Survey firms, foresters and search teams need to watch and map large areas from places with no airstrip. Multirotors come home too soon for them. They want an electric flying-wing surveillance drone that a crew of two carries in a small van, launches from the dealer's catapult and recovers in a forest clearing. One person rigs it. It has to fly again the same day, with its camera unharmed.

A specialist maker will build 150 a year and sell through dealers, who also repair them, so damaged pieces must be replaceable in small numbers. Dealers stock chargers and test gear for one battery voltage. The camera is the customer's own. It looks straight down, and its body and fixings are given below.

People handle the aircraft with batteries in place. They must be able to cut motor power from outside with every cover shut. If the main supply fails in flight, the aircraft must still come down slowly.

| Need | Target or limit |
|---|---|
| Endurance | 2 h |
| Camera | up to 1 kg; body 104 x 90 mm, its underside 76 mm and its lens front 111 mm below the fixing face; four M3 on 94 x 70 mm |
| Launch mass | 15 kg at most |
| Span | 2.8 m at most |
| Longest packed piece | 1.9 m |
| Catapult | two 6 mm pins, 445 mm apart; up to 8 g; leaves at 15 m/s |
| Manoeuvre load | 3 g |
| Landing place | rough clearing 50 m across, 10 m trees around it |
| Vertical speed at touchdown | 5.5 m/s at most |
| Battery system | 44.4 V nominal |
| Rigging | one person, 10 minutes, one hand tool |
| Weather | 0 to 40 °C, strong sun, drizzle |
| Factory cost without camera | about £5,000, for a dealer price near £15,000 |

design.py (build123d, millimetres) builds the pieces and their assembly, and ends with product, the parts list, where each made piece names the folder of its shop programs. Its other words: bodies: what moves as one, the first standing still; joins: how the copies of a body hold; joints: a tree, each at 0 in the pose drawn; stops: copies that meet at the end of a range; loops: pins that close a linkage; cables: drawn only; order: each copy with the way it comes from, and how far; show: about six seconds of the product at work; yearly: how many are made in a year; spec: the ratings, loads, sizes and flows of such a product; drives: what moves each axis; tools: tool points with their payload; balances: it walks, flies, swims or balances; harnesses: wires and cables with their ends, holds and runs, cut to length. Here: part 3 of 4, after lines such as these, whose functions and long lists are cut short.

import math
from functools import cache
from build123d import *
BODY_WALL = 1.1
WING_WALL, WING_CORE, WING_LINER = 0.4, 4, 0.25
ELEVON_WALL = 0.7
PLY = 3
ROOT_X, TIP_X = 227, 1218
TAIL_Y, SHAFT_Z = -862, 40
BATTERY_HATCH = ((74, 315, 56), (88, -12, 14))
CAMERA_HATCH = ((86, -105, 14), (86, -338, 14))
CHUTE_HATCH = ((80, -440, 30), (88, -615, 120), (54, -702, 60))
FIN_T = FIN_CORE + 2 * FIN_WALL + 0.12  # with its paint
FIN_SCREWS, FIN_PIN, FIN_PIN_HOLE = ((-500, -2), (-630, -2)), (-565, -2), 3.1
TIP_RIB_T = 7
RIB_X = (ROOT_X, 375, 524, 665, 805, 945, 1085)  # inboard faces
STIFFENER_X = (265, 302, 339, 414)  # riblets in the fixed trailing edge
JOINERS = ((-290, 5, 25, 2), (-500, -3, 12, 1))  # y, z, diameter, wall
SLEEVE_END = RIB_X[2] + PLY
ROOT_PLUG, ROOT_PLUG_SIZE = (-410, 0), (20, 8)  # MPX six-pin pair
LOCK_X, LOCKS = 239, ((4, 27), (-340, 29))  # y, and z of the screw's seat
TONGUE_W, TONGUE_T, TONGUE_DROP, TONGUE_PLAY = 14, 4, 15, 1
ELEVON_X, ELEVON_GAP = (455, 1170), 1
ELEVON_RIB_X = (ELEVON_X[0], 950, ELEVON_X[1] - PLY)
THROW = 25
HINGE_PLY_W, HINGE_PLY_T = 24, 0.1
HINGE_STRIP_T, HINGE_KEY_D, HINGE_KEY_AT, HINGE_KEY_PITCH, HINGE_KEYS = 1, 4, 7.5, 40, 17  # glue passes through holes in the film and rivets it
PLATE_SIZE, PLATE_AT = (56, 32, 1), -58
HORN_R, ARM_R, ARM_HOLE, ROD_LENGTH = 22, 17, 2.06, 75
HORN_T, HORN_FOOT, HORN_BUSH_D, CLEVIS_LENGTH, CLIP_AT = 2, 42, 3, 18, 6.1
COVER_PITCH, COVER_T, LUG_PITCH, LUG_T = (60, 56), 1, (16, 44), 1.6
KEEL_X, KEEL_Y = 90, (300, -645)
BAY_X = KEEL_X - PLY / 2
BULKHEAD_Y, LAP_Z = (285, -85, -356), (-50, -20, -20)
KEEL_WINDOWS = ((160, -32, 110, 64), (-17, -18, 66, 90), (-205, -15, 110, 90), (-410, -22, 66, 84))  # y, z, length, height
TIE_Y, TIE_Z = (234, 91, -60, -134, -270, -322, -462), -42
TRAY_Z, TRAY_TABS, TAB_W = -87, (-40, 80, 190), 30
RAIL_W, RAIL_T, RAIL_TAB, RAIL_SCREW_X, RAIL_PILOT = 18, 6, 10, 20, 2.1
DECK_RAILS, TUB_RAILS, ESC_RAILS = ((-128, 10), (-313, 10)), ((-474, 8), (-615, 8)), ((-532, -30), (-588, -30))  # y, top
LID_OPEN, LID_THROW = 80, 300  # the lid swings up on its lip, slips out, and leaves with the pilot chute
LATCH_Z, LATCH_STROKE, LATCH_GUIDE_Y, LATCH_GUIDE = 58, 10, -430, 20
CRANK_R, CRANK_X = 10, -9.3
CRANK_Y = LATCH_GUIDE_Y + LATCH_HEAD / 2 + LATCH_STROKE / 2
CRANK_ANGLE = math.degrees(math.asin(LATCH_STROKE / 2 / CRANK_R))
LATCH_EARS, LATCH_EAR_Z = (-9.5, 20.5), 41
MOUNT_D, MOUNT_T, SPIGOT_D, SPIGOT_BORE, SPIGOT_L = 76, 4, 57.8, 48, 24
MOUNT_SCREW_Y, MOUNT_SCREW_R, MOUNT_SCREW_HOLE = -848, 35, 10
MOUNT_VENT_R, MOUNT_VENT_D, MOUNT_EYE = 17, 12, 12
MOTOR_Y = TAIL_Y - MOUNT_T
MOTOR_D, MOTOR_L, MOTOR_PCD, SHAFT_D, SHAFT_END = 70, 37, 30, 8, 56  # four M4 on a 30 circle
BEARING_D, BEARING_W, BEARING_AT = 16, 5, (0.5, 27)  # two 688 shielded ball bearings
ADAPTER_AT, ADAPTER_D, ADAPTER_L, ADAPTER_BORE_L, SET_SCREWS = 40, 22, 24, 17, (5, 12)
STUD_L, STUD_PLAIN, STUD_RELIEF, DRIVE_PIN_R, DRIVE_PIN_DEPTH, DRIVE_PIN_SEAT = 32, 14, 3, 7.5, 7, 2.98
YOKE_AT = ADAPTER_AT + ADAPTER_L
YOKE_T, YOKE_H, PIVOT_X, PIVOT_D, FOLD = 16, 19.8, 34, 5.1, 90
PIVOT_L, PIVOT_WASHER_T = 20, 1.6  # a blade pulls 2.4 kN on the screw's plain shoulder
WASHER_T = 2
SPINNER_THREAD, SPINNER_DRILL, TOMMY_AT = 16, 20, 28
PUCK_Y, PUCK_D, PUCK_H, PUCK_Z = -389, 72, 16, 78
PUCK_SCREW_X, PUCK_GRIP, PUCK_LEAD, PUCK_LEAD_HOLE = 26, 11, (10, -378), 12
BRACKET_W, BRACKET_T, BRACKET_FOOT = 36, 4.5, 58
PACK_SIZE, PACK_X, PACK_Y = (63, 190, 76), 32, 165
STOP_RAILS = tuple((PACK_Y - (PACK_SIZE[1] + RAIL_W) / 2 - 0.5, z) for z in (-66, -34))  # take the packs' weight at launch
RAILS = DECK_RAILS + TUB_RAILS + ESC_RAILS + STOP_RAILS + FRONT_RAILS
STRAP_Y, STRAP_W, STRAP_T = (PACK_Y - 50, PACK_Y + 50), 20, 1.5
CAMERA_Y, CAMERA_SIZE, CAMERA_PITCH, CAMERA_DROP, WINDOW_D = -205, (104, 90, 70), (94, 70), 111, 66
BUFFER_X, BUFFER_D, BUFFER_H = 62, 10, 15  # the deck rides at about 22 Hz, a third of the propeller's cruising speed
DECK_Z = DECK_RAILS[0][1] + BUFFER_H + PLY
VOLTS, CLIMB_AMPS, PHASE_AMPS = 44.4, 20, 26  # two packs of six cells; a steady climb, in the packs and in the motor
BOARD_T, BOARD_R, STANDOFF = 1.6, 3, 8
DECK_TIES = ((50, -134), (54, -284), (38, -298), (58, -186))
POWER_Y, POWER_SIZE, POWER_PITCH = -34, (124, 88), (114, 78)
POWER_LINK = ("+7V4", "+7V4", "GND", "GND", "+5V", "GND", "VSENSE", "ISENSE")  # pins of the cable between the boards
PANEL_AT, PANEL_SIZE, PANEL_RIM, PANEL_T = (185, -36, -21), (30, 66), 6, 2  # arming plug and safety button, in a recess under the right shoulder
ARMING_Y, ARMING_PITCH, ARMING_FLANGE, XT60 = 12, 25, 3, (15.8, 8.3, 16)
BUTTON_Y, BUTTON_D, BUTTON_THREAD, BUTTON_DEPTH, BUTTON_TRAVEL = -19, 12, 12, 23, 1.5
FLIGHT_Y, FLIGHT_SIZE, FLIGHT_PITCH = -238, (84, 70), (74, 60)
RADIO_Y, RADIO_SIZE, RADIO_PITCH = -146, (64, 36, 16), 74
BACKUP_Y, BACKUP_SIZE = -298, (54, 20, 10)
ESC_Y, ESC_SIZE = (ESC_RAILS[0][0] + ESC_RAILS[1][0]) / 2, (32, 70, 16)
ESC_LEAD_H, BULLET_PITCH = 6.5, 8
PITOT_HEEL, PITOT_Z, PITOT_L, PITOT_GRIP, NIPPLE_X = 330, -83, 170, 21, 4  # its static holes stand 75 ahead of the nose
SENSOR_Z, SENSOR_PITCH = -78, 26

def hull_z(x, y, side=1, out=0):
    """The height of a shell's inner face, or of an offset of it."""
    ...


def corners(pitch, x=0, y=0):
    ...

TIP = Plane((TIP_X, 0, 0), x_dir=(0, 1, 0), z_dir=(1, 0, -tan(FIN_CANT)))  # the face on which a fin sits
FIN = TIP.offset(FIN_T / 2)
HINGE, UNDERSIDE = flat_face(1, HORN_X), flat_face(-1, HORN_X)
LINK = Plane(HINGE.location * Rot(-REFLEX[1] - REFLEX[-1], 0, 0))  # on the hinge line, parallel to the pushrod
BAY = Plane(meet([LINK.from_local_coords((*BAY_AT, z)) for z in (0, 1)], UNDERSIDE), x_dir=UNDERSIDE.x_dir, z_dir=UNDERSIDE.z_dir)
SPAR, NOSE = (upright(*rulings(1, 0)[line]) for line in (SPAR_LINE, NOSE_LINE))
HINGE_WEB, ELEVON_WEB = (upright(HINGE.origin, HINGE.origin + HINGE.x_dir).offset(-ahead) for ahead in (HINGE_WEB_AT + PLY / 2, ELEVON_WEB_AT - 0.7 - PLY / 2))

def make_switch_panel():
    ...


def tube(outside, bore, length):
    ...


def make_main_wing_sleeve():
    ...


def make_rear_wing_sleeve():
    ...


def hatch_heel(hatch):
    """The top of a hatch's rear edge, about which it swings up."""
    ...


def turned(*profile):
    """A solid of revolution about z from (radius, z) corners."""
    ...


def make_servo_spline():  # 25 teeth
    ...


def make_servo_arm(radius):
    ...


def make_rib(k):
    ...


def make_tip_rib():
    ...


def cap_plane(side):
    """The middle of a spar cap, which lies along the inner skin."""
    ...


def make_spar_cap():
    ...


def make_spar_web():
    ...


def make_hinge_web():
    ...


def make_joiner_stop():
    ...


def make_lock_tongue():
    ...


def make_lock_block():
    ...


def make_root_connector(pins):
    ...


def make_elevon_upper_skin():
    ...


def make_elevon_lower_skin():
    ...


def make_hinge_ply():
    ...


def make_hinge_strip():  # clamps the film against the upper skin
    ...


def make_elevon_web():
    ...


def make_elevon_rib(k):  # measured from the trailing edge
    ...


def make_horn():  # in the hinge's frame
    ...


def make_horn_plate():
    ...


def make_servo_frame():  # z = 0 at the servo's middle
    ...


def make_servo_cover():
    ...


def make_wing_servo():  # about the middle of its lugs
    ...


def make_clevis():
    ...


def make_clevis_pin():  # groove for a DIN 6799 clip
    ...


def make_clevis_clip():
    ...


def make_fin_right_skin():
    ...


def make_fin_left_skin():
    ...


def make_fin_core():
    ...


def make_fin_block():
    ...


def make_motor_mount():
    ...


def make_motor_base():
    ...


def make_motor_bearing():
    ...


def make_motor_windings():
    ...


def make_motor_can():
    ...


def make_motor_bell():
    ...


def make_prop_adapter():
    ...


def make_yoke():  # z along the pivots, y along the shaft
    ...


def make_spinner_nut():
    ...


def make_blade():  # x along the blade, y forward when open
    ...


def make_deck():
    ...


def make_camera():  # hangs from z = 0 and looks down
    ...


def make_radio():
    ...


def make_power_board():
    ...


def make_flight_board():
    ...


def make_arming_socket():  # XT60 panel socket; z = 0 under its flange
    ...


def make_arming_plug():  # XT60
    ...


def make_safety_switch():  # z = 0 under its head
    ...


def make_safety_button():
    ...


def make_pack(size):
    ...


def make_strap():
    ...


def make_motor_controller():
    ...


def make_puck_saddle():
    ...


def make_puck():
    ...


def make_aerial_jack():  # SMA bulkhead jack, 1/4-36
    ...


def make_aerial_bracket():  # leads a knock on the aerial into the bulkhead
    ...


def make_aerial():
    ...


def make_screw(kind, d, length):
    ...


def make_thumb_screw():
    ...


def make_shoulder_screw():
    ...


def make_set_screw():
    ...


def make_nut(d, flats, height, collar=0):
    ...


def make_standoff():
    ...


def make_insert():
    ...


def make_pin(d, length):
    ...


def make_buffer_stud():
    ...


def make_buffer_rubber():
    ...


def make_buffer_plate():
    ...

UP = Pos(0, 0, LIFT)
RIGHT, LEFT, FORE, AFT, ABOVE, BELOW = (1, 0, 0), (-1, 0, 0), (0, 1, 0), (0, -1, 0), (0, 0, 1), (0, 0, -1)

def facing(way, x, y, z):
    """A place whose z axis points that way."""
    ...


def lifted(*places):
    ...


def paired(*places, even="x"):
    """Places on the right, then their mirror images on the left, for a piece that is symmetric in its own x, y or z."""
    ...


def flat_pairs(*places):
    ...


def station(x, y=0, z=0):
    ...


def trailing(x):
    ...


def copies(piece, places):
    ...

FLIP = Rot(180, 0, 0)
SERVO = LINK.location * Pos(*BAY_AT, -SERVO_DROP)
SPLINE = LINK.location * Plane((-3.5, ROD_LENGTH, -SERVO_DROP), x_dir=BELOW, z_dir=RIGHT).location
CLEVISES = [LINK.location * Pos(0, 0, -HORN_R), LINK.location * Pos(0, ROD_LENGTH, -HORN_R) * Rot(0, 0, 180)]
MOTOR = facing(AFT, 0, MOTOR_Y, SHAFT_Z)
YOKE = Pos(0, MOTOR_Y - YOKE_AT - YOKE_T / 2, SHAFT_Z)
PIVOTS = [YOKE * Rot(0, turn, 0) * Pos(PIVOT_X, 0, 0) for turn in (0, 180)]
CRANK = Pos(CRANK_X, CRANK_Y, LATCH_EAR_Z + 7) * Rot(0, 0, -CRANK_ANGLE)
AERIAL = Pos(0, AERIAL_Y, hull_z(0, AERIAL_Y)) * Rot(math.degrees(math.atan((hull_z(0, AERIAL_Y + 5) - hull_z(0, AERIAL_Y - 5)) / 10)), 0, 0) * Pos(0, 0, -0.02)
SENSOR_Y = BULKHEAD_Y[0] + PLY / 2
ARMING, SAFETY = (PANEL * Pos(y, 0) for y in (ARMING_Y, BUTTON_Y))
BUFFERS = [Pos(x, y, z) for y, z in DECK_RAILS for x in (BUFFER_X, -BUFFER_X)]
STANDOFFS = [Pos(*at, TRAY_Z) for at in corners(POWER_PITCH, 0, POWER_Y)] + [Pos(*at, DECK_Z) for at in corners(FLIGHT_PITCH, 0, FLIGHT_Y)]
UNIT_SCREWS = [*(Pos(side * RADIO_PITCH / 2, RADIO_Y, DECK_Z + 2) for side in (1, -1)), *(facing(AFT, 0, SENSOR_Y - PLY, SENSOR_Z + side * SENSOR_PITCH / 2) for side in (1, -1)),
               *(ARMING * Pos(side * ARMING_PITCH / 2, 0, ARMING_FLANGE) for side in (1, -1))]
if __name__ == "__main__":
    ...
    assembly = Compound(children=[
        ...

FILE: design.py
        *copies(make_rib(1), flat_pairs(station(RIB_X[1] + PLY / 2))),  # Rib A
        *copies(make_rib(2), flat_pairs(station(RIB_X[2] + PLY / 2))),  # Rib B
        *copies(make_rib(3), flat_pairs(station(RIB_X[3] + PLY / 2))),  # Rib C
        *copies(make_rib(4), flat_pairs(station(RIB_X[4] + PLY / 2))),  # Rib D
        *copies(make_rib(5), flat_pairs(station(RIB_X[5] + PLY / 2))),  # Rib E
        *copies(make_rib(6), flat_pairs(station(RIB_X[6] + PLY / 2))),  # Rib F
        *copies(make_tip_rib(), flat_pairs(TIP.offset(-TIP_RIB_T / 2).location)),  # Tip rib
        *copies(make_spar_web(), flat_pairs(SPAR.location)),  # Spar web
        *copies(make_spar_cap(), paired(cap_plane(1).location, cap_plane(-1).location)),  # Spar cap
        *copies(make_hinge_web(), flat_pairs(HINGE_WEB.location)),  # Hinge web
        *copies(make_main_wing_sleeve(), paired(station(ROOT_X, *JOINERS[0][:2]))),  # Main wing sleeve
        *copies(make_rear_wing_sleeve(), paired(station(ROOT_X, *JOINERS[1][:2]))),  # Rear wing sleeve
        *copies(make_joiner_stop(), paired(*(station(SLEEVE_END + PLY / 2, y, z) for y, z, _, _ in JOINERS))),  # Joiner stop
        *copies(make_lock_tongue(), flat_pairs(*(Pos(LOCK_X, y, z - TONGUE_DROP) for y, z in LOCKS))),  # Lock tongue
        *copies(make_lock_block(), paired(*(Pos(LOCK_X, y, z) for y, z in LOCKS))),  # Lock block
        *copies(make_thumb_screw(), paired(*(Pos(LOCK_X, y, z) for y, z in LOCKS))),  # Lock screw
        *copies(make_root_connector(True), paired(station(ROOT_X, *ROOT_PLUG))),  # Root plug
        *copies(make_root_connector(False), paired(facing(LEFT, ROOT_X, *ROOT_PLUG))),  # Root socket

        *copies(make_elevon_upper_skin(), flat_pairs(HINGE.offset(ELEVON_WALL / 2).location)),  # Elevon upper skin
        *copies(make_elevon_lower_skin(), flat_pairs(UNDERSIDE.offset(-ELEVON_WALL / 2).location)),  # Elevon lower skin
        *copies(make_elevon_web(), flat_pairs(ELEVON_WEB.location)),  # Elevon web
        *copies(make_elevon_rib(0), flat_pairs(*map(trailing, (ELEVON_RIB_X[0], ELEVON_X[0] - ELEVON_GAP - PLY, *STIFFENER_X)))),  # Inner riblet
        *copies(make_elevon_rib(1), flat_pairs(trailing(ELEVON_RIB_X[1]))),  # Middle riblet
        *copies(make_elevon_rib(2), flat_pairs(trailing(ELEVON_RIB_X[2]), trailing(ELEVON_X[1] + ELEVON_GAP))),  # Outer riblet
        *copies(make_hinge_ply(), flat_pairs(HINGE.offset(-HINGE_PLY_T / 2).location)),  # Hinge ply
        *copies(make_hinge_strip(), flat_pairs(HINGE.offset(-HINGE_PLY_T - HINGE_STRIP_T / 2).location)),  # Hinge strip
        *copies(make_horn(), paired(HINGE.location)),  # Horn
        *copies(tube(HORN_BUSH_D, 2.05, HORN_T), paired(CLEVISES[0] * station(-HORN_T / 2))),  # Horn bush
        *copies(make_horn_plate(), paired(HINGE.location * Pos(0, PLATE_AT, ELEVON_WALL))),  # Horn plate
        *copies(make_servo_frame(), paired(SERVO)),  # Servo frame
        *copies(make_wing_servo(), flat_pairs(SERVO)),  # Wing servo
        *copies(make_servo_spline(), paired(SPLINE, even="y")),  # Wing servo output
        *copies(make_servo_arm(ARM_R), paired(SPLINE, even="y")),  # Wing servo arm
        *copies(make_screw("ISO4762", 2, 6), paired(SPLINE * Pos(0, 0, 4.5)) + lifted(CRANK * Pos(0, 0, 4.5))),  # Arm screw
        *copies(make_screw("TAPPING", 2.2, 6.5), paired(*(SERVO * Pos(*at, -LUG_T / 2) * FLIP for at in corners(LUG_PITCH)))),  # Servo screw
        *copies(make_servo_cover(), flat_pairs(BAY.offset(-WING_WALL - COVER_T / 2).location)),  # Servo cover
        *copies(make_screw("TAPPING", 2.2, 9.5), paired(*(BAY.location * Pos(*at, -WING_WALL - COVER_T) * FLIP for at in corners(COVER_PITCH)))),  # Cover screw
        *copies(make_clevis(), paired(*CLEVISES)),  # Clevis
        *copies(make_clevis_pin(), paired(*(place * station(-3) for place in CLEVISES))),  # Clevis pin
        *copies(make_clevis_clip(), paired(*(place * station(CLIP_AT - 3) for place in CLEVISES))),  # Clevis clip
        *copies(make_nut(2, 4, 1.6), paired(*(place * facing(FORE, 0, CLEVIS_LENGTH, 0) for place in CLEVISES))),  # Clevis nut
        *copies(turned((1, -55), (1, 0)), paired(CLEVISES[0] * facing(AFT, 0, 10, 0))),  # Pushrod

        *copies(make_fin_right_skin(), flat_pairs(FIN.location)),  # Fin right skin
        *copies(make_fin_left_skin(), flat_pairs(FIN.location)),  # Fin left skin
        *copies(make_fin_core(), flat_pairs(FIN.location)),  # Fin core
        *copies(make_fin_block(), flat_pairs(FIN.location)),  # Fin block
        *copies(make_pin(3, 12), paired(TIP.location * Pos(*FIN_PIN, -6))),  # Fin pin
        *copies(make_insert(), paired(*(TIP.location * Pos(at) for at in FIN_SCREWS))),  # Fin insert
        *copies(make_screw("ISO7380", 4, 12), paired(*(TIP.location * Pos(*at, FIN_T) for at in FIN_SCREWS))),  # Fin screw

        UP * MOTOR * make_motor_mount(),  # Motor mount-1
        *copies(make_screw("ISO7380", 4, 12), lifted(*(facing(way, 0, MOUNT_SCREW_Y, SHAFT_Z + way[2] * MOUNT_SCREW_R) for way in (ABOVE, BELOW)))),  # Mount screw
        UP * MOTOR * make_motor_base(),  # Motor base-1
        *copies(make_motor_bearing(), lifted(*(MOTOR * Pos(0, 0, z) for z in BEARING_AT))),  # Motor bearing
        UP * MOTOR * make_motor_windings(),  # Motor windings-1
        UP * MOTOR * Pos(0, 0, 2) * make_motor_can(),  # Motor can-1
        UP * MOTOR * make_motor_bell(),  # Motor bell-1
        *copies(make_screw("ISO4762", 4, 10), lifted(*(MOTOR * Rot(0, 0, 45 + 90 * k) * Pos(MOTOR_PCD / 2, 0, -MOUNT_T) * FLIP for k in range(4)))),  # Motor screw
        UP * MOTOR * Pos(0, 0, ADAPTER_AT) * make_prop_adapter(),  # Prop adapter-1
        *copies(make_set_screw(), lifted(*(MOTOR * facing(FORE, 0, SHAFT_D / 2 + 5.5, ADAPTER_AT + z) for z in SET_SCREWS))),  # Set screw
        UP * MOTOR * Pos(DRIVE_PIN_R, 0, YOKE_AT - 6) * make_pin(3, 12),  # Drive pin-1
        UP * YOKE * make_yoke(),  # Yoke-1
        UP * MOTOR * Pos(0, 0, YOKE_AT + YOKE_T) * tube(24, 8.4, WASHER_T),  # Prop washer-1
        UP * MOTOR * Pos(0, 0, YOKE_AT + YOKE_T + WASHER_T) * make_spinner_nut(),  # Spinner nut-1
        *copies(make_blade(), lifted(*(place * Rot(0, 0, -FOLD) for place in PIVOTS))),  # Propeller blade
        *copies(make_shoulder_screw(), lifted(*(place * Pos(0, 0, YOKE_H / 2) for place in PIVOTS))),  # Pivot bolt
        *copies(tube(12, 4.3, PIVOT_WASHER_T), lifted(*(place * FLIP * Pos(0, 0, PIVOT_L - YOKE_H / 2) for place in PIVOTS))),  # Pivot washer
        *copies(make_nut(4, 7, 3.2, 5), lifted(*(place * FLIP * Pos(0, 0, PIVOT_L + PIVOT_WASHER_T - YOKE_H / 2) for place in PIVOTS))),  # Pivot nut

        UP * Pos(0, ESC_Y, ESC_RAILS[0][1]) * make_motor_controller(),  # Motor controller-1
        *copies(make_pack(PACK_SIZE), paired(Pos(PACK_X, PACK_Y, TRAY_Z))),  # Battery
        *copies(make_strap(), lifted(*(Pos(0, y, TRAY_Z) for y in STRAP_Y))),  # Battery strap
        UP * Pos(0, POWER_Y, TRAY_Z + STANDOFF) * make_power_board(),  # Power board-1
        UP * make_switch_panel(),  # Switch panel-1
        UP * ARMING * make_arming_socket(),  # Arming socket-1
        UP * ARMING * Pos(0, 0, ARMING_FLANGE) * make_arming_plug(),  # Arming plug-1
        UP * SAFETY * make_safety_switch(),  # Safety switch-1
        UP * SAFETY * make_safety_button(),  # Safety button-1
        UP * SAFETY * FLIP * Pos(0, 0, PANEL_T) * make_nut(BUTTON_D, 14, 3),  # Safety switch nut-1
        UP * Pos(0, FLIGHT_Y, DECK_Z + STANDOFF) * make_flight_board(),  # Flight board-1
        *copies(make_standoff(), lifted(*STANDOFFS)),  # Standoff
        *copies(make_nut(3, 5.5, 2.4), lifted(*(place * FLIP * Pos(0, 0, PLY) for place in STANDOFFS))),  # Standoff nut
        *copies(make_screw("ISO7380", 3, 6), lifted(*(place * Pos(0, 0, STANDOFF + BOARD_T) for place in STANDOFFS))),  # Board screw
        UP * Pos(0, 0, DECK_Z) * make_deck(),  # Deck-1
        *copies(make_buffer_stud(), lifted(*BUFFERS)),  # Buffer stud
        *copies(make_buffer_rubber(), lifted(*BUFFERS)),  # Buffer rubber
        *copies(make_buffer_plate(), lifted(*BUFFERS)),  # Buffer plate
        *copies(make_nut(4, 7, 3.2), lifted(*(place * FLIP * Pos(0, 0, RAIL_T) for place in BUFFERS))),  # Buffer nut
        *copies(make_screw("ISO7380", 4, 6), lifted(*(place * Pos(0, 0, BUFFER_H + PLY) for place in BUFFERS))),  # Deck screw
        UP * Pos(0, CAMERA_Y, DECK_Z - PLY) * make_camera(),  # Camera-1
        *copies(make_screw("ISO7380", 3, 8), lifted(*(Pos(*at, DECK_Z) for at in corners(CAMERA_PITCH, 0, CAMERA_Y)))),  # Camera screw
        UP * Pos(0, RADIO_Y, DECK_Z) * make_radio(),  # Radio-1
        *copies(make_screw("ISO7380", 3, 10), lifted(*UNIT_SCREWS)),  # Unit screw
        *copies(make_nut(3, 5.5, 2.4, 4), lifted(*(place * FLIP * Pos(0, 0, PLY + 2) for place in UNIT_SCREWS))),  # Unit nut
        UP * Pos(0, BACKUP_Y, DECK_Z) * make_pack(BACKUP_SIZE),  # Backup battery-1
        UP * make_puck_saddle(),  # Puck saddle-1
        UP * Pos(0, PUCK_Y, PUCK_Z) * make_puck(),  # Positioning puck-1
        *copies(make_screw("ISO7380", 3, 16), paired(facing(BELOW, PUCK_SCREW_X, PUCK_Y, PUCK_Z - PUCK_GRIP))),  # Puck screw
        UP * make_aerial_bracket(),  # Aerial bracket-1
        UP * AERIAL * make_aerial_jack(),  # Aerial jack-1
        UP * AERIAL * Pos(0, 0, BODY_WALL + 0.03) * make_nut(6.35, 8, 1.8),  # Aerial nut-1
        UP * AERIAL * Pos(0, 0, BODY_WALL + 1.83) * make_aerial(),  # Aerial-1
    ])


# ---------------------------------------------------------------- product

GREY, ALUMINIUM, STRONG_ALUMINIUM = "#8b8f96 paint", "aluminium 6061-T6", "aluminium 7075-T6"
MOTOR_UNIT = "brushless outrunner motor 6215, 170 KV, 12S, 29 A, 55 A peak, shaft 8"
WING_SERVO_UNIT = "flat wing servo 35.5 x 32.5 x 15, 7.4 V, 1.6 N m, metal gears"
LATCH_SERVO_UNIT = "micro servo 23 x 27.3 x 11.9, 7.4 V, 0.54 N m, metal gears"
BUFFER_UNIT = "rubber buffer mount 10 x 15 M4, soft, stud 10 mm and tapped hole"
BUTTON_UNIT = "panel push button 12 mm, momentary, flush, 2 A"
SIDES = {1: "Right", 2: "Left"}
RIBS = [f"Rib {letter}" for letter in "ABCDEF"]
CORES, LINERS = ([f"{hand} {side} {layer}" for hand in SIDES.values() for side in ("upper", "lower")] for layer in ("core", "liner"))


def made(material, finish, *names, **more):
    return {name: {"folder": name.lower().replace(" ", "_"), "material": material, "finish": finish, **more} for name in names}


def bought(name, material, finish, grams, threads=()):
    return {"bought": name, "material": material, "finish": finish, "grams": grams, **({"threads": list(threads)} if threads else {})}


def standard(size, *names, finish="stainless steel"):
    return {name: {"bought": size, "finish": finish} for name in names}


def thread(d, start, end, male=False):
    return {"male": male, "d": d, "pitch": {2: 0.4, 3: 0.5, 4: 0.7, 6.35: 0.706, 8: 1.25, 12: 0.75}[d], "from": list(start), "to": list(end)}


def at(*place):
    """A point or place on the aircraft, in the product's frame."""
    return list(((UP * place[0]) if isinstance(place[0], Location) else UP * Pos(*place)).position)


def named(name, *numbers):
    return [f"{name}-{n}" for n in numbers]


def first(name, count, start=1):
    return named(name, *range(start, start + count))


def of_side(name, side, count):
    return first(name, count, (side - 1) * count + 1)


def sided(side, vector):
    x, y, z = vector
    return [x if side == 1 else -x, y, z]


def put(names, way=None, travel=40, **more):
    return {"put": [names] if isinstance(names, str) else names, **({"from": list(way), "travel": travel} if way is not None else {}), **more}


def group(name, *steps):
    return {"group": name, "steps": list(steps)}


def hooked_in(name, hatch):
    """A hatch goes in lip first, and is swung down."""
    return put(name, turn={"at": at(*hatch_heel(hatch)), "axis": RIGHT, "angle": 45}, path=[[0, 10, 10], [0, 0, 60]])


def joined(how, one, *others):
    return [[one, other, how] for other in others]


pieces = {
    **made("ASA", GREY, "Upper shell", "Lower shell", "Right upper skin", "Right lower skin", "Left upper skin", "Left lower skin", "Fin right skin", "Fin left skin",
           "Elevon upper skin", "Elevon lower skin", "Servo cover"),
    **made("ASA", "black plastic", "Horn plate"),
    **made("ASA", "#8b8f96 plastic", *LINERS, "Right edge strip", "Left edge strip", "Hinge strip"),
    **made("plywood", "plywood", "Keel", "Nose bulkhead", "Middle bulkhead", "Rear bulkhead", "Body rib", "Battery tray", "Camera floor", "Rail", "Deck", "Root rib", *RIBS, "Spar web", "Hinge web",
           "Tail stringer", "Joiner stop", "Elevon web", "Inner riblet", "Middle riblet", "Outer riblet", "Fin block"),
    **made("PA12", GREY, "Battery hatch", "Camera hatch", "Chute lid"),
    **made("PA12", "#8b8f96 plastic", "Battery frame", "Camera frame", "Chute frame", "Right nose strip", "Left nose strip", "Right skid shoe", "Left skid shoe", "Switch panel"),
    **made("PA12", "dark grey plastic", "Chute tub", "Aerial bracket", "Pitot holder", "Tail block", "Tip rib", "Servo frame"),
    **made("PA12", "black plastic", "Hatch knob", "Lock block", "Horn", "Puck saddle"),
    **made(ALUMINIUM, "anodised aluminium", "Main body sleeve", "Rear body sleeve", "Main wing sleeve", "Rear wing sleeve"),
    **made(ALUMINIUM, "anodised aluminium", "Motor mount"),
    **made(STRONG_ALUMINIUM, "anodised aluminium", "Launch hook", "Lock tongue"),
    **made(STRONG_ALUMINIUM, "black anodised", "Yoke"),
    **made(STRONG_ALUMINIUM, "anodised aluminium", "Prop adapter", threads=[thread(8, (0, 0, ADAPTER_L + STUD_PLAIN + STUD_RELIEF), (0, 0, ADAPTER_L + STUD_L), True)]),
    **made(STRONG_ALUMINIUM, "anodised aluminium", "Spinner nut", threads=[thread(8, (0, 0, 0), (0, 0, SPINNER_THREAD))]),
    **made("stainless steel 303", "stainless steel", "Latch pin"),
    **made("foam", "dark grey foam", "Belly pad", "Skid", "Tray cushion", "Camera cushion", "Pack pad", "Fin core", *CORES),
    **made("acrylic", "clear", "Window"),
    **made("PET", "dark grey plastic", "Hinge ply", flexible=True),
    **made("FR4", "green", "Power board", "Flight board"),
    "Propeller blade": bought("moulded carbon folding propeller blade 20 x 12, root 12, bushed for a 5 pivot, from a balanced pair", "carbon fibre", "#22221c paint", 33),
    "Main joiner": bought("carbon fibre tube 25 x 21, mostly lengthwise fibre, ground", "carbon fibre", "black", 230),
    "Rear joiner": bought("carbon fibre tube 12 x 10, ground", "carbon fibre", "black", 53),
    "Spar cap": bought("carbon fibre strip 10 x 1, pultruded", "carbon fibre", "black", 16),
    "Motor base": bought(MOTOR_UNIT, "aluminium", "black anodised", 48, [thread(4, p, p + Vector(0, 0, 6)) for p in (Vector(MOTOR_PCD / 2, 0).rotate(Axis.Z, 45 + 90 * k) for k in range(4))]),
    "Motor bearing": bought(MOTOR_UNIT, "steel", "steel", 3.5),
    "Motor windings": bought(MOTOR_UNIT, "copper on silicon steel", "copper", 175),
    "Motor can": bought(MOTOR_UNIT, "steel with magnets", "black anodised", 98),
    "Motor bell": bought(MOTOR_UNIT, "aluminium and steel", "aluminium", 42),
    "Motor controller": bought("brushless motor controller 12S, 60 A, 80 A peak, with brake and phase current limit", "aluminium", "black anodised", 85),
    "Wing servo": bought(WING_SERVO_UNIT, "aluminium", "#a02020 anodised", 39),
    "Wing servo output": bought(WING_SERVO_UNIT, "steel", "steel", 1, [thread(2, (0, 0, 3.3), (0, 0, -3))]),
    "Wing servo arm": bought(WING_SERVO_UNIT, "PA6-GF30", "black plastic", 0.5),
    "Latch servo": bought(LATCH_SERVO_UNIT, "aluminium", "black anodised", 18.5),
    "Latch servo output": bought(LATCH_SERVO_UNIT, "steel", "steel", 1, [thread(2, (0, 0, 3.3), (0, 0, -3))]),
    "Latch servo arm": bought(LATCH_SERVO_UNIT, "PA6-GF30", "black plastic", 0.4),
    "Latch bush": bought("plain bronze guide bush 4 x 6 x 20", "bronze", "bronze", 2.6),
    "Horn bush": bought("brass bush 2 x 3 x 2", "brass", "brass", 0.06),
    "Clevis": bought("clevis M2, pin hole 2", "stainless steel", "stainless steel", 2, [thread(2, (0, CLEVIS_LENGTH, 0), (0, 8, 0))]),
    "Clevis pin": bought("grooved clevis pin 2 x 7.5", "stainless steel", "stainless steel", 0.24),
    "Battery": bought("high-energy lithium polymer battery pack 6S 22.2 V 18 Ah, 45 A peak, with protection and thermistor", "lithium cells", "#23324f plastic", 1900),
    "Backup battery": bought("lithium polymer battery pack 2S 7.4 V 350 mAh, with protection and thermistor", "lithium cells", "#23324f plastic", 21),
    "Battery strap": bought("hook-and-loop strap 20 x 500", "fabric", "black fabric", 9),
    "Arming socket": bought("XT60 panel socket", "PA6", "yellow plastic", 6),
    "Arming plug": bought("XT60 anti-spark arming loop plug", "PA6", "red plastic", 8),
    "Safety switch": bought(BUTTON_UNIT, "stainless steel 304", "stainless steel", 5, [thread(BUTTON_D, (0, 0, 0), (0, 0, -BUTTON_THREAD), True)]),
    "Safety button": bought(BUTTON_UNIT, "stainless steel 304", "stainless steel", 0.8),
    "Safety switch nut": bought("panel nut M12 x 0.75", "brass", "nickel", 1.1, [thread(BUTTON_D, (0, 0, 0), (0, 0, 3))]),
    **{f"{name} seal": bought("self-adhesive soft foam sealing tape 3 x 1.5", "foam", "black foam", 0.4) for name in ("Battery", "Camera")},
    "Root plug": bought("MPX six-pin plug", "PA6", "green plastic", 2.5),
    "Root socket": bought("MPX six-pin socket", "PA6", "green plastic", 2.5),
    "Camera": bought("observation and mapping camera with wide-angle lens, 12 V 8 W", "aluminium", "black anodised", 620, [thread(3, (x, y, 0), (x, y, -7)) for x, y in corners(CAMERA_PITCH)]),
    "Radio": bought("telemetry and video radio, 12 V 7 W", "aluminium", "aluminium", 62),
    "Positioning puck": bought("satellite positioning and compass puck, 5 V", "ASA", "#1c1e22 plastic", 48, [thread(3, (x, 0, 0), (x, 0, 7)) for x in (PUCK_SCREW_X, -PUCK_SCREW_X)]),
    "Aerial": bought("whip aerial, SMA", "ABS", "black plastic", 9, [thread(6.35, (0, 0, 0), (0, 0, 7))]),
    "Aerial jack": bought("SMA bulkhead jack, long thread", "brass", "brass", 4, [thread(6.35, (0, 0, -BRACKET_T), (0, 0, 10), True)]),
    "Aerial nut": bought("SMA panel nut 1/4-36", "brass", "nickel", 0.35, [thread(6.35, (0, 0, 0), (0, 0, 1.8))]),
    "Pitot tube": bought(f"pitot-static probe 4 x {PITOT_L}", "aluminium", "aluminium", 7),
    "Airspeed sensor": bought("differential pressure sensor module, I2C, 5 V", "FR4", "black plastic", 5),
    "Parachute": bought("annular ripstop parachute 2.4 m, packed", "fabric", "orange fabric", 340),  # 4.6 m/s of descent
    "Pilot chute": bought("pilot chute with stiff crown and conical spring, 30 N packed, 200 long free", "fabric", "orange fabric", 25),
    "Buffer stud": bought(BUFFER_UNIT, "zinc steel", "zinc steel", 1.8, [thread(4, (0, 0, 0), (0, 0, -10), True)]),
    "Buffer rubber": {**bought(BUFFER_UNIT, "rubber, 40 shore a", "black", 1), "flexible": True},
    "Buffer plate": bought(BUFFER_UNIT, "zinc steel", "zinc steel", 1.3, [thread(4, (0, 0, BUFFER_H), (0, 0, BUFFER_H - 4))]),
    "Standoff": bought("brass board spacer M3 x 8 with stud", "brass", "brass", 1.8, [thread(3, (0, 0, 0), (0, 0, -6), True), thread(3, (0, 0, STANDOFF), (0, 0, 2))]),
    "Lock screw": bought("knurled thumb screw M4 x 20, with collar and nylon locking patch, head 16 x 9.5", "stainless steel 303", "blackened steel", 9.3, [thread(4, (0, 0, 0), (0, 0, -20), True)]),
    "Pivot bolt": bought("shoulder screw 5 x 20, M4, 12.9", "alloy steel 12.9", "blackened steel", 5.6, [thread(4, (0, 0, -PIVOT_L - 2), (0, 0, -PIVOT_L - 8), True)]),
    "Pivot washer": bought("thick washer DIN 7349 M4, 12 x 1.6", "steel", "blackened steel", 1.2),
    "Prop washer": bought("large or penny washer ISO7093 M8, 24 x 2, zinc steel", "zinc steel", "zinc steel", 6.2),
    **standard("ISO7380 M4x12", "Hook screw", "Mount screw"),
    **standard("ISO7380 M4x12", "Fin screw"),  # with a nylon locking patch
    **standard("ISO7380 M4x6", "Deck screw"),
    **standard("ISO7380 M3x6", "Board screw"),
    **standard("ISO7380 M3x8", "Camera screw"),
    **standard("ISO7380 M3x10", "Unit screw"),
    **standard("ISO7380 M3x16", "Puck screw"),  # with a nylon locking patch
    **standard("ISO4762 M4x10", "Motor screw"),
    **standard("ISO4762 M2x6", "Arm screw"),
    **standard("ISO4762 M2x4", "Crank pin"),  # its head runs in the latch pin's groove
    **standard("ISO4026 M4x6", "Set screw"),
    **standard("TAPPING 2.2x6.5", "Servo screw", "Latch servo screw"),
    **standard("TAPPING 2.2x9.5", "Cover screw"),
    **standard("TAPPING 2.9x9.5", "Rail screw"),
    **standard("ISO10511 M4", "Hook nut", "Pivot nut"),
    **standard("ISO10511 M3", "Unit nut"),
    **standard("ISO4032 M4", "Buffer nut"),
    **standard("ISO4032 M3", "Standoff nut"),
    **standard("ISO4032 M2", "Clevis nut", "Crank nut"),
    **standard("DIN6799 1.5", "Clevis clip"),
    **standard("ISO2338 3x12", "Fin pin", "Drive pin"),
    **standard("ISO2338 3x16", "Latch stop"),
    **standard("ROD M2x55", "Pushrod"),
    **standard("INSERT M4x6", "Fin insert", finish="brass"),
    **standard("MAGNET 8x3", "Frame magnet", "Hatch magnet", finish="nickel"),
}

BULKHEADS = ["Nose bulkhead-1", "Middle bulkhead-1", "Rear bulkhead-1"]
FRAMES = ["Battery frame-1", "Camera frame-1", "Chute frame-1"]
BODY_SLEEVES = ["Main body sleeve-1", "Rear body sleeve-1"]
LATCH_SERVO = ["Latch servo-1", "Latch servo output-1", "Latch servo arm-1"]
THREAD_LOCKED = [
    *((screw, "Prop adapter-1") for screw in ("Spinner nut-1", *first("Set screw", 2))), ("Crank nut-1", "Crank pin-1"),
    *((screw, unit) for name, count, unit in (("Motor screw", 4, "Motor base-1"), ("Mount screw", 2, "Motor mount-1"), ("Camera screw", 4, "Camera-1")) for screw in first(name, count)),
    *zip(first("Arm screw", 3), (*first("Wing servo output", 2), LATCH_SERVO[1])),
    *(pair for a, b, count in (("Buffer nut", "Buffer stud", 4), ("Deck screw", "Buffer plate", 4), ("Standoff nut", "Standoff", 8), ("Board screw", "Standoff", 8))
      for pair in zip(first(a, count), first(b, count))),
]

bodies = {
    "airframe": ["Lower shell-1"],
    "rotor": ["Motor bell-1", "Motor can-1", "Prop adapter-1", *first("Set screw", 2), "Drive pin-1", "Yoke-1", "Prop washer-1", "Spinner nut-1",
              *first("Pivot bolt", 2), *first("Pivot washer", 2), *first("Pivot nut", 2)],
    "lid": ["Chute lid-1", "Pilot chute-1"],
    "safety button": ["Safety button-1"],
    "latch pin": ["Latch pin-1"],
    "latch crank": [*LATCH_SERVO[1:], "Crank pin-1", "Crank nut-1", "Arm screw-3"],
}
joins = [
    *joined("glue", "Lower shell-1", "Upper shell-1", *first("Keel", 2), *BULKHEADS, *first("Body rib", 2), "Belly pad-1", *first("Tray cushion", 2), "Window-1", "Pitot holder-1", "Tail block-1", "Switch panel-1"),
    *joined("glue", "Upper shell-1", *BULKHEADS[1:], *first("Body rib", 2), *FRAMES, "Tail block-1", "Puck saddle-1", "Aerial bracket-1"),
    ["Pitot tube-1", "Pitot holder-1", "glue"], ["Aerial bracket-1", "Middle bulkhead-1", "glue"],
    ["Backup battery-1", "Deck-1", "glue"],  # self-adhesive hook-and-loop tape, so that it lifts out for charging
    *joined("glue", "Chute frame-1", "Latch bush-1", "Latch stop-1"),
    ["Drive pin-1", "Prop adapter-1", "press"], ["Parachute-1", "Chute tub-1", "rests"],
    ["Pilot chute-1", "Chute lid-1", "glue"],  # by its stiff crown, so that the lid draws it into the wind and comes down with it
    *joined("glue", "Pack pad-1", *first("Rail", 2, 9)),
    *joined("glue", "Camera floor-1", *first("Camera cushion", 2)),  # with contact glue, so that they peel off to suit another camera
    ["Arming plug-1", "Arming socket-1", "press"],  # held by its sprung contacts and pulled by hand
    *([*pair, "glue"] for pair in THREAD_LOCKED),  # medium thread locker, which a key undoes
]
joints = [
    {"name": "propeller", "type": "hinge", "on": "airframe", "moves": "rotor", "at": at(MOTOR * Pos(0, 0, MOTOR_L / 2)), "axis": FORE},
    {"name": "latch", "type": "slide", "on": "airframe", "moves": "latch pin", "at": at(0, LATCH_GUIDE_Y - LATCH_GUIDE / 2, LATCH_Z), "axis": FORE, "range": [0, LATCH_STROKE]},
    {"name": "latch crank", "type": "hinge", "on": "airframe", "moves": "latch crank", "at": at(CRANK), "axis": ABOVE, "range": [-5, 2 * CRANK_ANGLE + 5]},
    {"name": "lid", "type": "turn-slide", "on": "airframe", "moves": "lid", "at": at(*hatch_heel(CHUTE_HATCH)), "about": RIGHT, "axis": ABOVE,
     "range": {"turn": [0, LID_OPEN], "slide": [0, LID_THROW]}, "after": {"latch": LATCH_STROKE, "lid.turn": LID_OPEN}, "comes_out": True, "holds_by": ["Latch pin-1", "Chute lid-1"]},
    {"name": "safety button", "type": "slide", "on": "airframe", "moves": "safety button", "at": at(SAFETY), "axis": ABOVE, "range": [0, BUTTON_TRAVEL]},
]
stops = [
    {"joint": "latch", "at": 0, "between": ["Latch pin-1", "Chute frame-1"]},
    {"joint": "latch", "at": LATCH_STROKE, "between": ["Latch pin-1", "Latch stop-1"]},
]
loops = [{"between": ["latch pin", "latch crank"], "type": "slot", "at": at(CRANK * Pos(CRANK_R, 0, 6.5)), "axis": ABOVE, "along": RIGHT}]
drives = [
    {"joint": "propeller", "by": ["Motor base-1", "Motor bell-1"], "rated": 1.6, "peak": 3.1, "speed": 7500 * 6},  # unloaded; a climb takes 1.4 N m at 5300 rpm, the launch 2.5 at 6700
    {"joint": "latch", "by": LATCH_SERVO[:2], "rated": 18, "peak": 54, "speed": 110},  # the servo turns the crank; these are its figures at the pin
]
wing_steps, hatch_steps = [], []

for s, hand in SIDES.items():
    one = lambda name: f"{name}-{s}"
    elevon, arm, rod, blade = (f"{hand.lower()} {name}" for name in ("elevon", "servo arm", "pushrod", "blade"))
    upper, lower, ribs, sleeves = f"{hand} upper skin-1", f"{hand} lower skin-1", [one(rib) for rib in RIBS], [one("Main wing sleeve"), one("Rear wing sleeve")]
    (inner_riblet, *inner_closers), (outer_riblet, outer_closer), caps = of_side("Inner riblet", s, 2 + len(STIFFENER_X)), of_side("Outer riblet", s, 2), of_side("Spar cap", s, 2)
    (upper_core, lower_core), (upper_liner, lower_liner) = ([f"{hand} {side} {layer}-1" for side in ("upper", "lower")] for layer in ("core", "liner"))
    riblets, servo = [inner_riblet, one("Middle riblet"), outer_riblet], [one("Wing servo"), one("Wing servo output"), one("Wing servo arm")]
    rim = [one("Root rib"), ribs[0], one("Tip rib"), one("Hinge web"), *inner_closers, outer_closer, f"{hand} edge strip-1"]
    outward, inward, hinge_axis, tip_way = (sided(s, way) for way in (RIGHT, LEFT, HINGE.x_dir, TIP.z_dir))
    down, ahead, astern = (sided(s, way) for way in (-LINK.z_dir, LINK.y_dir, -LINK.y_dir))
    droop_axis = hinge_axis if s == 1 else [-v for v in hinge_axis]  # trailing edge down is positive on both sides
    fin_skins = [one("Fin left skin"), one("Fin right skin")][::1 if s == 1 else -1]

    bodies[elevon] = [one("Elevon upper skin"), one("Elevon lower skin"), one("Elevon web"), *riblets, one("Horn"), one("Horn bush"), one("Horn plate")]
    bodies[arm] = [*servo[1:], one("Arm screw")]
    bodies[rod] = [one("Pushrod"), *(copy for name in ("Clevis", "Clevis pin", "Clevis clip", "Clevis nut") for copy in of_side(name, s, 2))]
    bodies[blade] = [one("Propeller blade")]
    joins += [
        *joined("glue", one("Keel"), *BULKHEADS, "Battery tray-1", "Camera floor-1", *first("Rail", len(RAILS)), *BODY_SLEEVES, "Camera frame-1"),
        *joined("glue", one("Body rib"), *BULKHEADS[1:], *BODY_SLEEVES, *of_side("Lock tongue", s, 2), one("Root socket"), one("Launch hook")),
        *joined("glue", one("Tail stringer"), "Lower shell-1", "Tail block-1"),
        *joined("glue", f"{hand} nose strip-1", "Upper shell-1", "Lower shell-1"),
        *joined("glue", f"{hand} skid shoe-1", "Lower shell-1", one("Skid")),  # skids and belly pad with contact glue, so that they peel off when spent
        *joined("glue", upper, lower, *rim, upper_core, one("Hinge ply")), *joined("glue", upper_liner, upper_core, *ribs, caps[0]),
        *joined("glue", lower, *rim, lower_core, one("Servo frame")), *joined("glue", lower_liner, lower_core, *ribs, caps[1]),
        *joined("glue", one("Hinge strip"), one("Hinge ply"), one("Hinge web")),
        *joined("glue", one("Spar web"), *ribs, *caps),
        *(join for rib in (one("Root rib"), *ribs[:2]) for join in joined("glue", rib, *sleeves)),
        *joined("glue", one("Root rib"), *of_side("Lock block", s, 2), one("Root plug")),
        *joined("glue", ribs[1], *of_side("Joiner stop", s, 2)),
        *joined("press", one("Tip rib"), *of_side("Fin insert", s, 2)),  # knurled, and melted in
        [one("Fin pin"), one("Tip rib"), "glue"],
        *joined("glue", one("Elevon upper skin"), *riblets, one("Horn"), one("Horn plate"), one("Hinge ply")),
        *joined("glue", one("Elevon lower skin"), *riblets, one("Horn"), one("Elevon web"), one("Elevon upper skin")),
        [one("Elevon web"), one("Hinge ply"), "glue"], [one("Horn bush"), one("Horn"), "glue"],
        [*fin_skins, "glue"], *(join for skin in fin_skins for join in joined("glue", skin, one("Fin core"), one("Fin block"))),
        *([clip, pin, "snap"] for clip, pin in zip(of_side("Clevis clip", s, 2), of_side("Clevis pin", s, 2))),
        *joined("tie", one("Battery strap"), "Battery tray-1", *first("Battery", 2)),  # closed by its buckle and hook-and-loop
    ]
    joints += [
        {"name": elevon, "type": "hinge", "on": "airframe", "moves": elevon, "at": sided(s, at(HINGE.location)), "axis": droop_axis, "range": [-THROW, THROW], "flexes": one("Hinge ply")},
        {"name": arm, "type": "hinge", "on": "airframe", "moves": arm, "at": sided(s, at(SPLINE)), "axis": droop_axis, "range": [-40, 40]},
        {"name": rod, "type": "hinge", "on": arm, "moves": rod, "at": sided(s, at(CLEVISES[1])), "axis": droop_axis, "range": [-40, 40]},
        {"name": blade, "type": "hinge", "on": "rotor", "moves": blade, "at": at(PIVOTS[s - 1]), "axis": ABOVE if s == 1 else BELOW, "range": [0, FOLD], "holds_by": "load"},
    ]
    stops.append({"joint": blade, "at": FOLD, "between": [one("Propeller blade"), "Yoke-1"]})
    loops.append({"between": [rod, elevon], "at": sided(s, at(CLEVISES[0])), "axis": droop_axis})
    drives.append({"joint": elevon, "by": servo[:2], "rated": round(0.53 * HORN_R / ARM_R, 2), "peak": round(1.6 * HORN_R / ARM_R, 2), "speed": round(500 * ARM_R / HORN_R)})  # through the pushrod, at neutral
    wing_steps += [
        group(f"{hand} spar", put(one("Spar web")), put(ribs, ABOVE, 90), put(caps[0], ABOVE), put(caps[1], BELOW), put(sleeves, inward, 320), put(one("Root rib"), inward),
              put(of_side("Joiner stop", s, 2), path=[sided(s, (5, 0, 0)), [0, -40, 0], [0, 0, 70]]), put(of_side("Lock block", s, 2), ABOVE, 60), put(one("Root plug"), inward)),
        group(f"{hand} tip", put(one("Tip rib")), put([*of_side("Fin insert", s, 2), one("Fin pin")], tip_way)),
        group(f"{hand} elevon", put(one("Elevon lower skin")), put([*riblets, one("Horn")], sided(s, HINGE.z_dir)), put(one("Elevon web"), ABOVE), put(one("Hinge ply"), ABOVE),
              put(one("Elevon upper skin"), ABOVE), put(one("Horn plate"), ABOVE), put(one("Horn bush"), hinge_axis, 10)),
        group(f"{hand} servo", put(servo), put(one("Arm screw"), hinge_axis)),
        group(f"{hand} pushrod", put(one("Pushrod")), *(put(of_side(name, s, 2)[k], way) for k, way in enumerate((astern, ahead)) for name in ("Clevis nut", "Clevis"))),
        group(f"{hand} wing top", put(upper), *(put(name, BELOW, 60) for name in (upper_core, upper_liner, f"@{hand} elevon")), put(one("Hinge strip"), path=[[0, 0, -10], [0, 20, -50]])),  # pressed together on the bench
        group(f"{hand} wing", put(lower), put(lower_core, ABOVE, 60), put(lower_liner, ABOVE, 60), put([one("Servo frame"), *inner_closers, outer_closer, f"{hand} edge strip-1"], ABOVE, 60),
              put(f"@{hand} spar", path=[[0, -3, 2], [0, 0, 100]]), put(f"@{hand} tip", ABOVE, 80),
              put(one("Hinge web"), ABOVE, 70), put(f"@{hand} servo", down), put(of_side("Servo screw", s, 4), down), put(f"@{hand} wing top", ABOVE, 80),
              put(one("Servo cover"), down), put(of_side("Cover screw", s, 4), sided(s, -BAY.z_dir)), put(f"@{hand} pushrod", down),
              *(put(pin, sided(s, HINGE.x_dir * way), 10) for pin, way in zip(of_side("Clevis pin", s, 2), (-1, 1))), put(of_side("Clevis clip", s, 2), down, 10)),
        group(f"{hand} fin", put(fin_skins[0]), put([one("Fin core"), one("Fin block")], tip_way), put(fin_skins[1], tip_way)),
        put(f"@{hand} wing", outward, 320), put(of_side("Lock screw", s, 2), ABOVE), put(f"@{hand} fin", tip_way), put(of_side("Fin screw", s, 2), tip_way),
    ]

for k, (name, hatch) in enumerate((("Battery", BATTERY_HATCH), ("Camera", CAMERA_HATCH)), 1):
    magnets = [of_side(kind, k, 2) for kind in ("Frame magnet", "Hatch magnet")]
    joins += [*joined("glue", f"{name} frame-1", *magnets[0], f"{name} seal-1"), *joined("glue", f"{name} hatch-1", *magnets[1], f"Hatch knob-{k}"),
              *([a, b, "magnet"] for a, b in zip(*magnets))]  # lifts off by its knob
    hatch_steps += [group(f"{name} hatch", put(f"{name} hatch-1"), put(magnets[1], BELOW, 90), put(f"Hatch knob-{k}", ABOVE)), hooked_in(f"@{name} hatch", hatch)]

order = [
    *(group(f"deck rail {k}", put(f"Rail-{k}"), *(put([f"Buffer {part}-{n}" for part in ("stud", "rubber", "plate")], ABOVE) for n in (2 * k - 1, 2 * k)),
            put(of_side("Buffer nut", k, 2), BELOW)) for k in (1, 2)),
    group("tray", put("Battery tray-1"), put(first("Standoff", 4), ABOVE), put(first("Standoff nut", 4), BELOW)),
    group("camera floor", put("Camera floor-1"), put(first("Camera cushion", 2), ABOVE)),
    group("nose bulkhead", put(BULKHEADS[0]), put("Airspeed sensor-1", FORE), put(first("Unit screw", 2, 3), AFT), put(first("Unit nut", 2, 3), FORE)),
    *(group(f"body rib {s}", put(f"Body rib-{s}"), put(f"Launch hook-{s}", sided(s, LEFT)), put(of_side("Hook screw", s, 2), sided(s, RIGHT)), put(of_side("Hook nut", s, 2), sided(s, LEFT))) for s in SIDES),
    group("frame", put("Keel-2"), *(put(name, RIGHT) for name in ("@tray", "@camera floor", "@deck rail 1", "@deck rail 2", first("Rail", len(RAILS) - 2, 3), "Keel-1")),
          put("@nose bulkhead", ABOVE, 190), put(BULKHEADS[1:], ABOVE, 190), put("Pack pad-1", AFT),
          put("@body rib 1", RIGHT), put("@body rib 2", LEFT), put(BODY_SLEEVES, RIGHT, 470),
          put([*first("Lock tongue", 2), "Root socket-2"], LEFT), put([*first("Lock tongue", 2, 3), "Root socket-1"], RIGHT)),
    group("latch servo", put(LATCH_SERVO), put(["Arm screw-3", "Crank pin-1"], ABOVE), put("Crank nut-1", BELOW)),
    group("lid", put("Chute lid-1"), put("Pilot chute-1", BELOW)),
    group("chute frame", put("Chute frame-1"), put("Latch bush-1", FORE, 90), hooked_in("@lid", CHUTE_HATCH),
          put("Latch pin-1", FORE, 100), put("Latch stop-1", BELOW), put("@latch servo", BELOW), put(first("Latch servo screw", 2), BELOW)),
    group("top", put("Upper shell-1"), put([*FRAMES[:2], "Aerial bracket-1"], BELOW, 150), put("@chute frame", BELOW, 150), put(["Puck saddle-1", *first("Frame magnet", 4), "Battery seal-1", "Camera seal-1"], ABOVE, 100),
          put("Positioning puck-1", ABOVE), put(first("Puck screw", 2), BELOW), put("Aerial jack-1", -Plane(AERIAL).z_dir), put("Aerial nut-1", Plane(AERIAL).z_dir)),
    group("pitot", put("Pitot holder-1"), put("Pitot tube-1", AFT, PITOT_L + 10)),
    group("motor", put(["Motor base-1", *first("Motor bearing", 2), "Motor windings-1", "Motor can-1", "Motor bell-1"]), put("Motor mount-1", FORE), put(first("Motor screw", 4), FORE),
          put("Prop adapter-1", AFT), put(first("Set screw", 2), ABOVE), put("Drive pin-1", AFT)),
    group("deck", put("Deck-1"), put([*first("Standoff", 4, 5), "Radio-1", "Backup battery-1"], ABOVE), put(first("Unit screw", 2), ABOVE),
          put([*first("Standoff nut", 4, 5), *first("Unit nut", 2)], BELOW), put("Camera-1", BELOW), put(first("Camera screw", 4), ABOVE),
          put("Flight board-1", ABOVE), put(first("Board screw", 4, 5), ABOVE)),
    group("switch panel", put("Switch panel-1"), put("Arming socket-1", BELOW), put(first("Unit screw", 2, 5), BELOW), put(["Safety switch-1", "Safety button-1"], BELOW),
          put([*first("Unit nut", 2, 5), "Safety switch nut-1"], ABOVE)),
    put("Lower shell-1"), put(["Window-1", "Tail block-1", *first("Tray cushion", 2)], ABOVE, 160), put(first("Tail stringer", 2), path=[[0, 12, 0], [0, 0, 160]]),
    put("@pitot", path=[[0, -PITOT_L, 0], [0, 0, 150]]), put("@frame", ABOVE, 180),
    put(["Right nose strip-1", "Left nose strip-1"], ABOVE, 160), put("@switch panel", ABOVE, 120),
    put("Motor controller-1", ABOVE, 120), put(first("Rail screw", 4, 5), ABOVE, 120), put("@motor", AFT), put("Mount screw-1", ABOVE), put("Mount screw-2", BELOW),
    put("Power board-1", ABOVE, 160), put(first("Board screw", 4), ABOVE, 160),
    put("@deck", ABOVE, 190), put(first("Deck screw", 4), ABOVE, 70),
    put("Chute tub-1", ABOVE, 80), put(first("Rail screw", 4), ABOVE, 80), put("Parachute-1", ABOVE, 80),
    put("@top", ABOVE, 160), put(["Belly pad-1", "Right skid shoe-1", "Left skid shoe-1"], BELOW), put(first("Skid", 2), BELOW),
    put("Battery-2", ABOVE, 180), put("Battery-1", ABOVE, 180), put(first("Battery strap", 2), in_place="tied"),
    *hatch_steps,
    put(["Main joiner-1", "Rear joiner-1"], RIGHT, 770), *wing_steps, put("Aerial-1", Plane(AERIAL).z_dir),
    group("propeller", put("Yoke-1"), put(first("Propeller blade", 2), AFT), put("Pivot bolt-1", ABOVE), put("Pivot bolt-2", BELOW),
          put("Pivot washer-1", BELOW), put("Pivot washer-2", ABOVE), put("Pivot nut-1", BELOW), put("Pivot nut-2", ABOVE)),
    put("@propeller", AFT), put("Prop washer-1", AFT, 260), put("Spinner nut-1", AFT, 260), put("Arming plug-1", BELOW),
]

# Supply rails
#   PACK 44.4 V, two packs in series: 20 A in a climb, and held to 45 A for the seconds of the launch by the flight board. It passes a 30 A time-lag fuse, the arming loop and the shunt, and is then VMOT.
#   +12V 1.3 A (VPAYLOAD behind its 2 A fuse), +7V4 1.3 A (5 A with all servos stalled) and +5V 0.4 A: three 5 A converters on the power board, behind a 3 A fuse.
#   VPUCK and VAIR: +5V, each behind a resettable fuse of its own.
#   VLATCH and VLOGIC: from +7V4 or, if that fails in flight, from the backup battery, which the processor measures, and switches off on the ground.
# Drivers, inputs and their cables
#   Motor: 60 A controller, which limits the phases to 55 A; harnesses Motor supply, Motor phases and Throttle. It has no encoder, and the controller brakes it.
#   Elevon servos: timer outputs of the flight board; Elevon link, Servo lead past the root plug, and Servo pigtail past a plug that draws out through the servo's bay. Latch servo: Latch lead.
#   The Latch lead ends in a four-way JST XH plug with its last way empty, which is too wide for the elevons' three-way sockets.
#   Puck: serial port and I2C, Puck lead. Airspeed sensor: I2C, Airspeed lead, and two hoses from the probe.
#   Camera and radio: +12V by Camera supply and Radio supply; video in Deck loom; commands by Radio link; Aerial lead.
# Stop: under the right shoulder, pulling the arming loop (Arming lead) cuts the motor off, and the safety button (Safety lead) inhibits the throttle.

def end(copy, by, point, out, **more):
    return {"on": copy, "by": by, "at": at(*point), "out": list(out), **more}


def power(reference):
    return {"board": "Power board-1", "ref": reference, "keyed": "label on plug and socket"}

def flight(reference):
    return {"board": "Flight board-1", "ref": reference, "keyed": "label on plug and socket"}


def keel_ties(side, bridges, off=2):
    return {f"t{n}": {"tie": f"Keel-{side}", "at": sided(side, at(BAY_X - off, TIE_Y[k], TIE_Z)), "along": FORE} for n, k in enumerate(bridges, 1)}


def deck_tie(side, k, off=2):
    return {"tie": "Deck-1", "at": sided(side, at(*DECK_TIES[k], DECK_Z + off)), "along": FORE}


def window_tape(k, y, edge, off):
    """Tape round the upper (1) or lower (-1) edge of a window in the right keel."""
    _, z, _, height = KEEL_WINDOWS[k]
    return {"by": "tape", "on": "Keel-1", "at": at(KEEL_X, y, z + edge * (height / 2 - off)), "along": RIGHT}


def route(*way):
    return [at(*step) if isinstance(step, tuple) else step for step in way]


def cores(size, *rows, ends="ab"):
    """Wires from pin to like pin; rows are (net, colour, amps)."""
    return [[net, f"{ends[0]}.{pin}", f"{ends[1]}.{pin}", f"AWG{size} silicone {colour}", amps] for pin, (net, colour, amps) in enumerate(rows, 1)]


def lead(name, after, a, b, way, wires=(), cover=None, cables=(), **holds):
    run = {"via": route("a", *way, "b"), **({"cover": cover} if cover else {})}
    return {"name": name, "after": after, "ends": {"a": a, "b": b}, "holds": holds, "runs": [run], "wires": list(wires), "cables": list(cables)}


def servo_cores(signal, supply):
    return cores(22, (signal, "orange", 0.01), (supply, "red", 0.5), ("GND", "brown", 0.5))


PACK_LEAD = (PACK_Y - PACK_SIZE[1] / 2, TRAY_Z + PACK_SIZE[2] - 9)
ESC_FRONT, ESC_REAR, ESC_LEAD_Z = ESC_Y + ESC_SIZE[1] / 2, ESC_Y - ESC_SIZE[1] / 2, ESC_RAILS[0][1] + ESC_LEAD_H
CAMERA_SOCKET = (CAMERA_Y + CAMERA_SIZE[1] / 2, DECK_Z - PLY - 45)
RADIO_SOCKET = (RADIO_Y - 10, DECK_Z + 9)

harnesses = [
    lead("Right pack lead", "Battery-1", power("J1"), end("Battery-1", "lead", (PACK_X - 20, *PACK_LEAD), AFT, row=RIGHT, pitch=6), (122, (8, 20, -4)),
         cores(12, ("MID", "black", CLIMB_AMPS), ("PACK", "red", CLIMB_AMPS))),
    lead("Left pack lead", "Battery-1", power("J2"), end("Battery-2", "lead", (-PACK_X - 20, *PACK_LEAD), AFT, row=LEFT, pitch=6), (149, (-20, 0, -10)),
         cores(12, ("GND", "black", CLIMB_AMPS), ("MID", "red", CLIMB_AMPS))),
    lead("Motor supply", "Board screw-1", power("J3"), end("Motor controller-1", "lead", (6, ESC_FRONT, ESC_LEAD_Z), FORE, row=RIGHT, pitch=6),
         (115, (42, -36, -20), "t0", 52, "t1", 140, "t2", 53, "t3", 148, (73, -356, TIE_Z), "t4", 130, (60, -492, -34), (25, -495, -26)),
         cores(12, ("GND", "black", CLIMB_AMPS), ("VMOT", "red", CLIMB_AMPS)), **keel_ties(1, (3, 4, 5, 6), 5),
         t0={"by": "tape", "on": "Middle bulkhead-1", "at": at(77.5, BULKHEAD_Y[1], TIE_Z), "along": FORE}),
    lead("Arming lead", "Board screw-1", {"board": "Power board-1", "ref": "J4"}, end("Arming socket-1", "solder", [ARMING * Pos(0, 0, ARMING_FLANGE - XT60[2])], ABOVE, row=FORE, pitch=7.2),
         (90, (50, -8, -45), "t1", 148, (150, -24, 12)), cores(12, ("FUSED", "red", CLIMB_AMPS), ("ARMED", "red", CLIMB_AMPS)), t1=window_tape(1, -17, -1, 5.5)),
    lead("Safety lead", "Deck screw-1", flight("J10"), end("Safety switch-1", "solder", [SAFETY * Pos(0, 0, -BUTTON_DEPTH)], ABOVE, row=FORE, pitch=5),
         (60, (46, -212, 54), "deck", 48, "t1", 148, (160, -140, 18), "t2", 45), cores(28, ("SAFETY", "white", 0.01), ("GND", "black", 0.01)), "twisted", deck=deck_tie(1, 3), t1=window_tape(2, -174, 1, 1.8),
         t2={"by": "tape", "on": "Middle bulkhead-1", "at": at(PANEL_AT[0], BULKHEAD_Y[1], 22.2), "along": FORE}),
    # The tape is reached through the parachute bay, and the bullets pass the mount's vent one by one, so the motor draws out with its leads.
    lead("Motor phases", "Mount screw-2", end("Motor controller-1", "bullet", (0, ESC_REAR, ESC_LEAD_Z), AFT, row=RIGHT, pitch=BULLET_PITCH, amps=60, mm2=4),
         end("Motor base-1", "lead", (MOUNT_VENT_R, MOTOR_Y, SHAFT_Z), FORE, row=ABOVE, pitch=3.7), (90, "t1", 205),
         cores(12, ("U", "yellow", PHASE_AMPS), ("V", "blue", PHASE_AMPS), ("W", "black", PHASE_AMPS)),
         t1={"by": "tape", "on": "Lower shell-1", "at": at(0, -690, hull_z(0, -690, -1) + 5.5), "along": [0, -1, 0.3]}),
    {"name": "Deck loom", "after": "Deck screw-1",
     "ends": {"p": power("J5"), "f": flight("J1"), "c": end("Camera-1", "JST GH 4", (30, *CAMERA_SOCKET), FORE, row=RIGHT), "r": end("Radio-1", "JST GH 4", (RADIO_SIZE[0] / 2, *RADIO_SOCKET), RIGHT, row=FORE)},
     "holds": {"t1": deck_tie(1, 0, 3.5)},
     "runs": [route("p", 145, (42, -90, 0), "t1", 100, (40, -185, 55), "f"), route("c", 118, (42, -112, -5), "t1", 32, "r")],
     "wires": cores(22, *zip(POWER_LINK, ("red", "red", "black", "black", "orange", "black", "white", "yellow"), (0.7, 0.7, 0.7, 0.7, 0.4, 0.4, 0.01, 0.01)), ends="pf"),
     "cables": [{"kind": "4x0.08 screened twisted-pair cable", "d": 2.4, "from": "c", "to": "r",
                 "cores": [[net, str(pin), str(pin), colour, 0.02] for pin, (net, colour) in enumerate((("VIDEO+", "white"), ("VIDEO-", "orange"), ("CONTROL+", "green"), ("CONTROL-", "blue")), 1)]}]},
    lead("Radio supply", "Deck screw-1", power("J6"), end("Radio-1", "JST XH 2", (-RADIO_SIZE[0] / 2, *RADIO_SOCKET), LEFT, row=FORE), (145, (-45, -90, 0), "t1", 34),
         cores(22, ("VPAYLOAD", "red", 0.6), ("GND", "black", 0.6)), "twisted", t1=deck_tie(2, 0)),
    lead("Camera supply", "Deck screw-1", power("J7"), end("Camera-1", "JST XH 2", (-30, *CAMERA_SOCKET), FORE, row=RIGHT), (128, (-28, -95, -25)),
         cores(22, ("VPAYLOAD", "red", 0.7), ("GND", "black", 0.7)), "twisted"),
    lead("Radio link", "Board screw-5", flight("J2"), end("Radio-1", "JST GH 3", (0, RADIO_Y - RADIO_SIZE[1] / 2, RADIO_SOCKET[1]), AFT, row=RIGHT), (62, (0, -196, 54)),
         cores(28, ("RADIO_TX", "yellow", 0.01), ("RADIO_RX", "green", 0.01), ("GND", "black", 0.01))),
    lead("Backup lead", "Board screw-5", flight("J8"), end("Backup battery-1", "lead", (20, BACKUP_Y + 4, DECK_Z + BACKUP_SIZE[2]), ABOVE, row=RIGHT, pitch=2), (64, (30, -275, 60)),
         cores(22, ("VBACKUP", "red", 0.6), ("GND", "black", 0.6))),
    lead("Airspeed lead", "Deck screw-1", flight("J3"), end("Airspeed sensor-1", "JST GH 4", (-11, SENSOR_Y + 5, SENSOR_Z), LEFT, row=ABOVE),
         (75, (-42, -210, 56), "deck", 115, (-79, -165, 22), "t1", 82, (-77, -85, TIE_Z), "t2", 126, "rail", 33, "t3", 148, "t4", 135, (-75, 285, -48), (-45, 301, -72)),
         cores(28, ("VAIR", "red", 0.01), ("SCL", "yellow", 0.01), ("SDA", "green", 0.01), ("GND", "black", 0.01)), "twisted", **keel_ties(2, (3, 2, 1, 0)),
         deck=deck_tie(2, 3), rail={"by": "tape", "on": "Rail-8", "at": at(5 - BAY_X, STOP_RAILS[1][0], TIE_Z), "along": FORE}),
    lead("Throttle", "Deck screw-1", flight("J4"), end("Motor controller-1", "lead", (-10, ESC_FRONT, ESC_LEAD_Z), FORE, row=RIGHT, pitch=1.2),
         (150, (-60, -232, 50), (-80, -240, 10), "t1", 54, "t2", 147, (-77, -356, TIE_Z), "t3", 115, (-45, -500, -30)),
         cores(26, ("THROTTLE", "white", 0.01), ("TELEMETRY", "yellow", 0.01), ("GND", "black", 0.01)), "twisted", **keel_ties(2, (4, 5, 6))),
    lead("Latch lead", "@top", flight("J7"), end("Latch servo-1", "lead", (CRANK_X, CRANK_Y + 17, LATCH_EAR_Z - 13), FORE, row=RIGHT, pitch=1.7), (66, (-26, -274, 56), "t1", 120),
         servo_cores("PWM_LATCH", "VLATCH"), "twisted", t1=deck_tie(2, 2)),
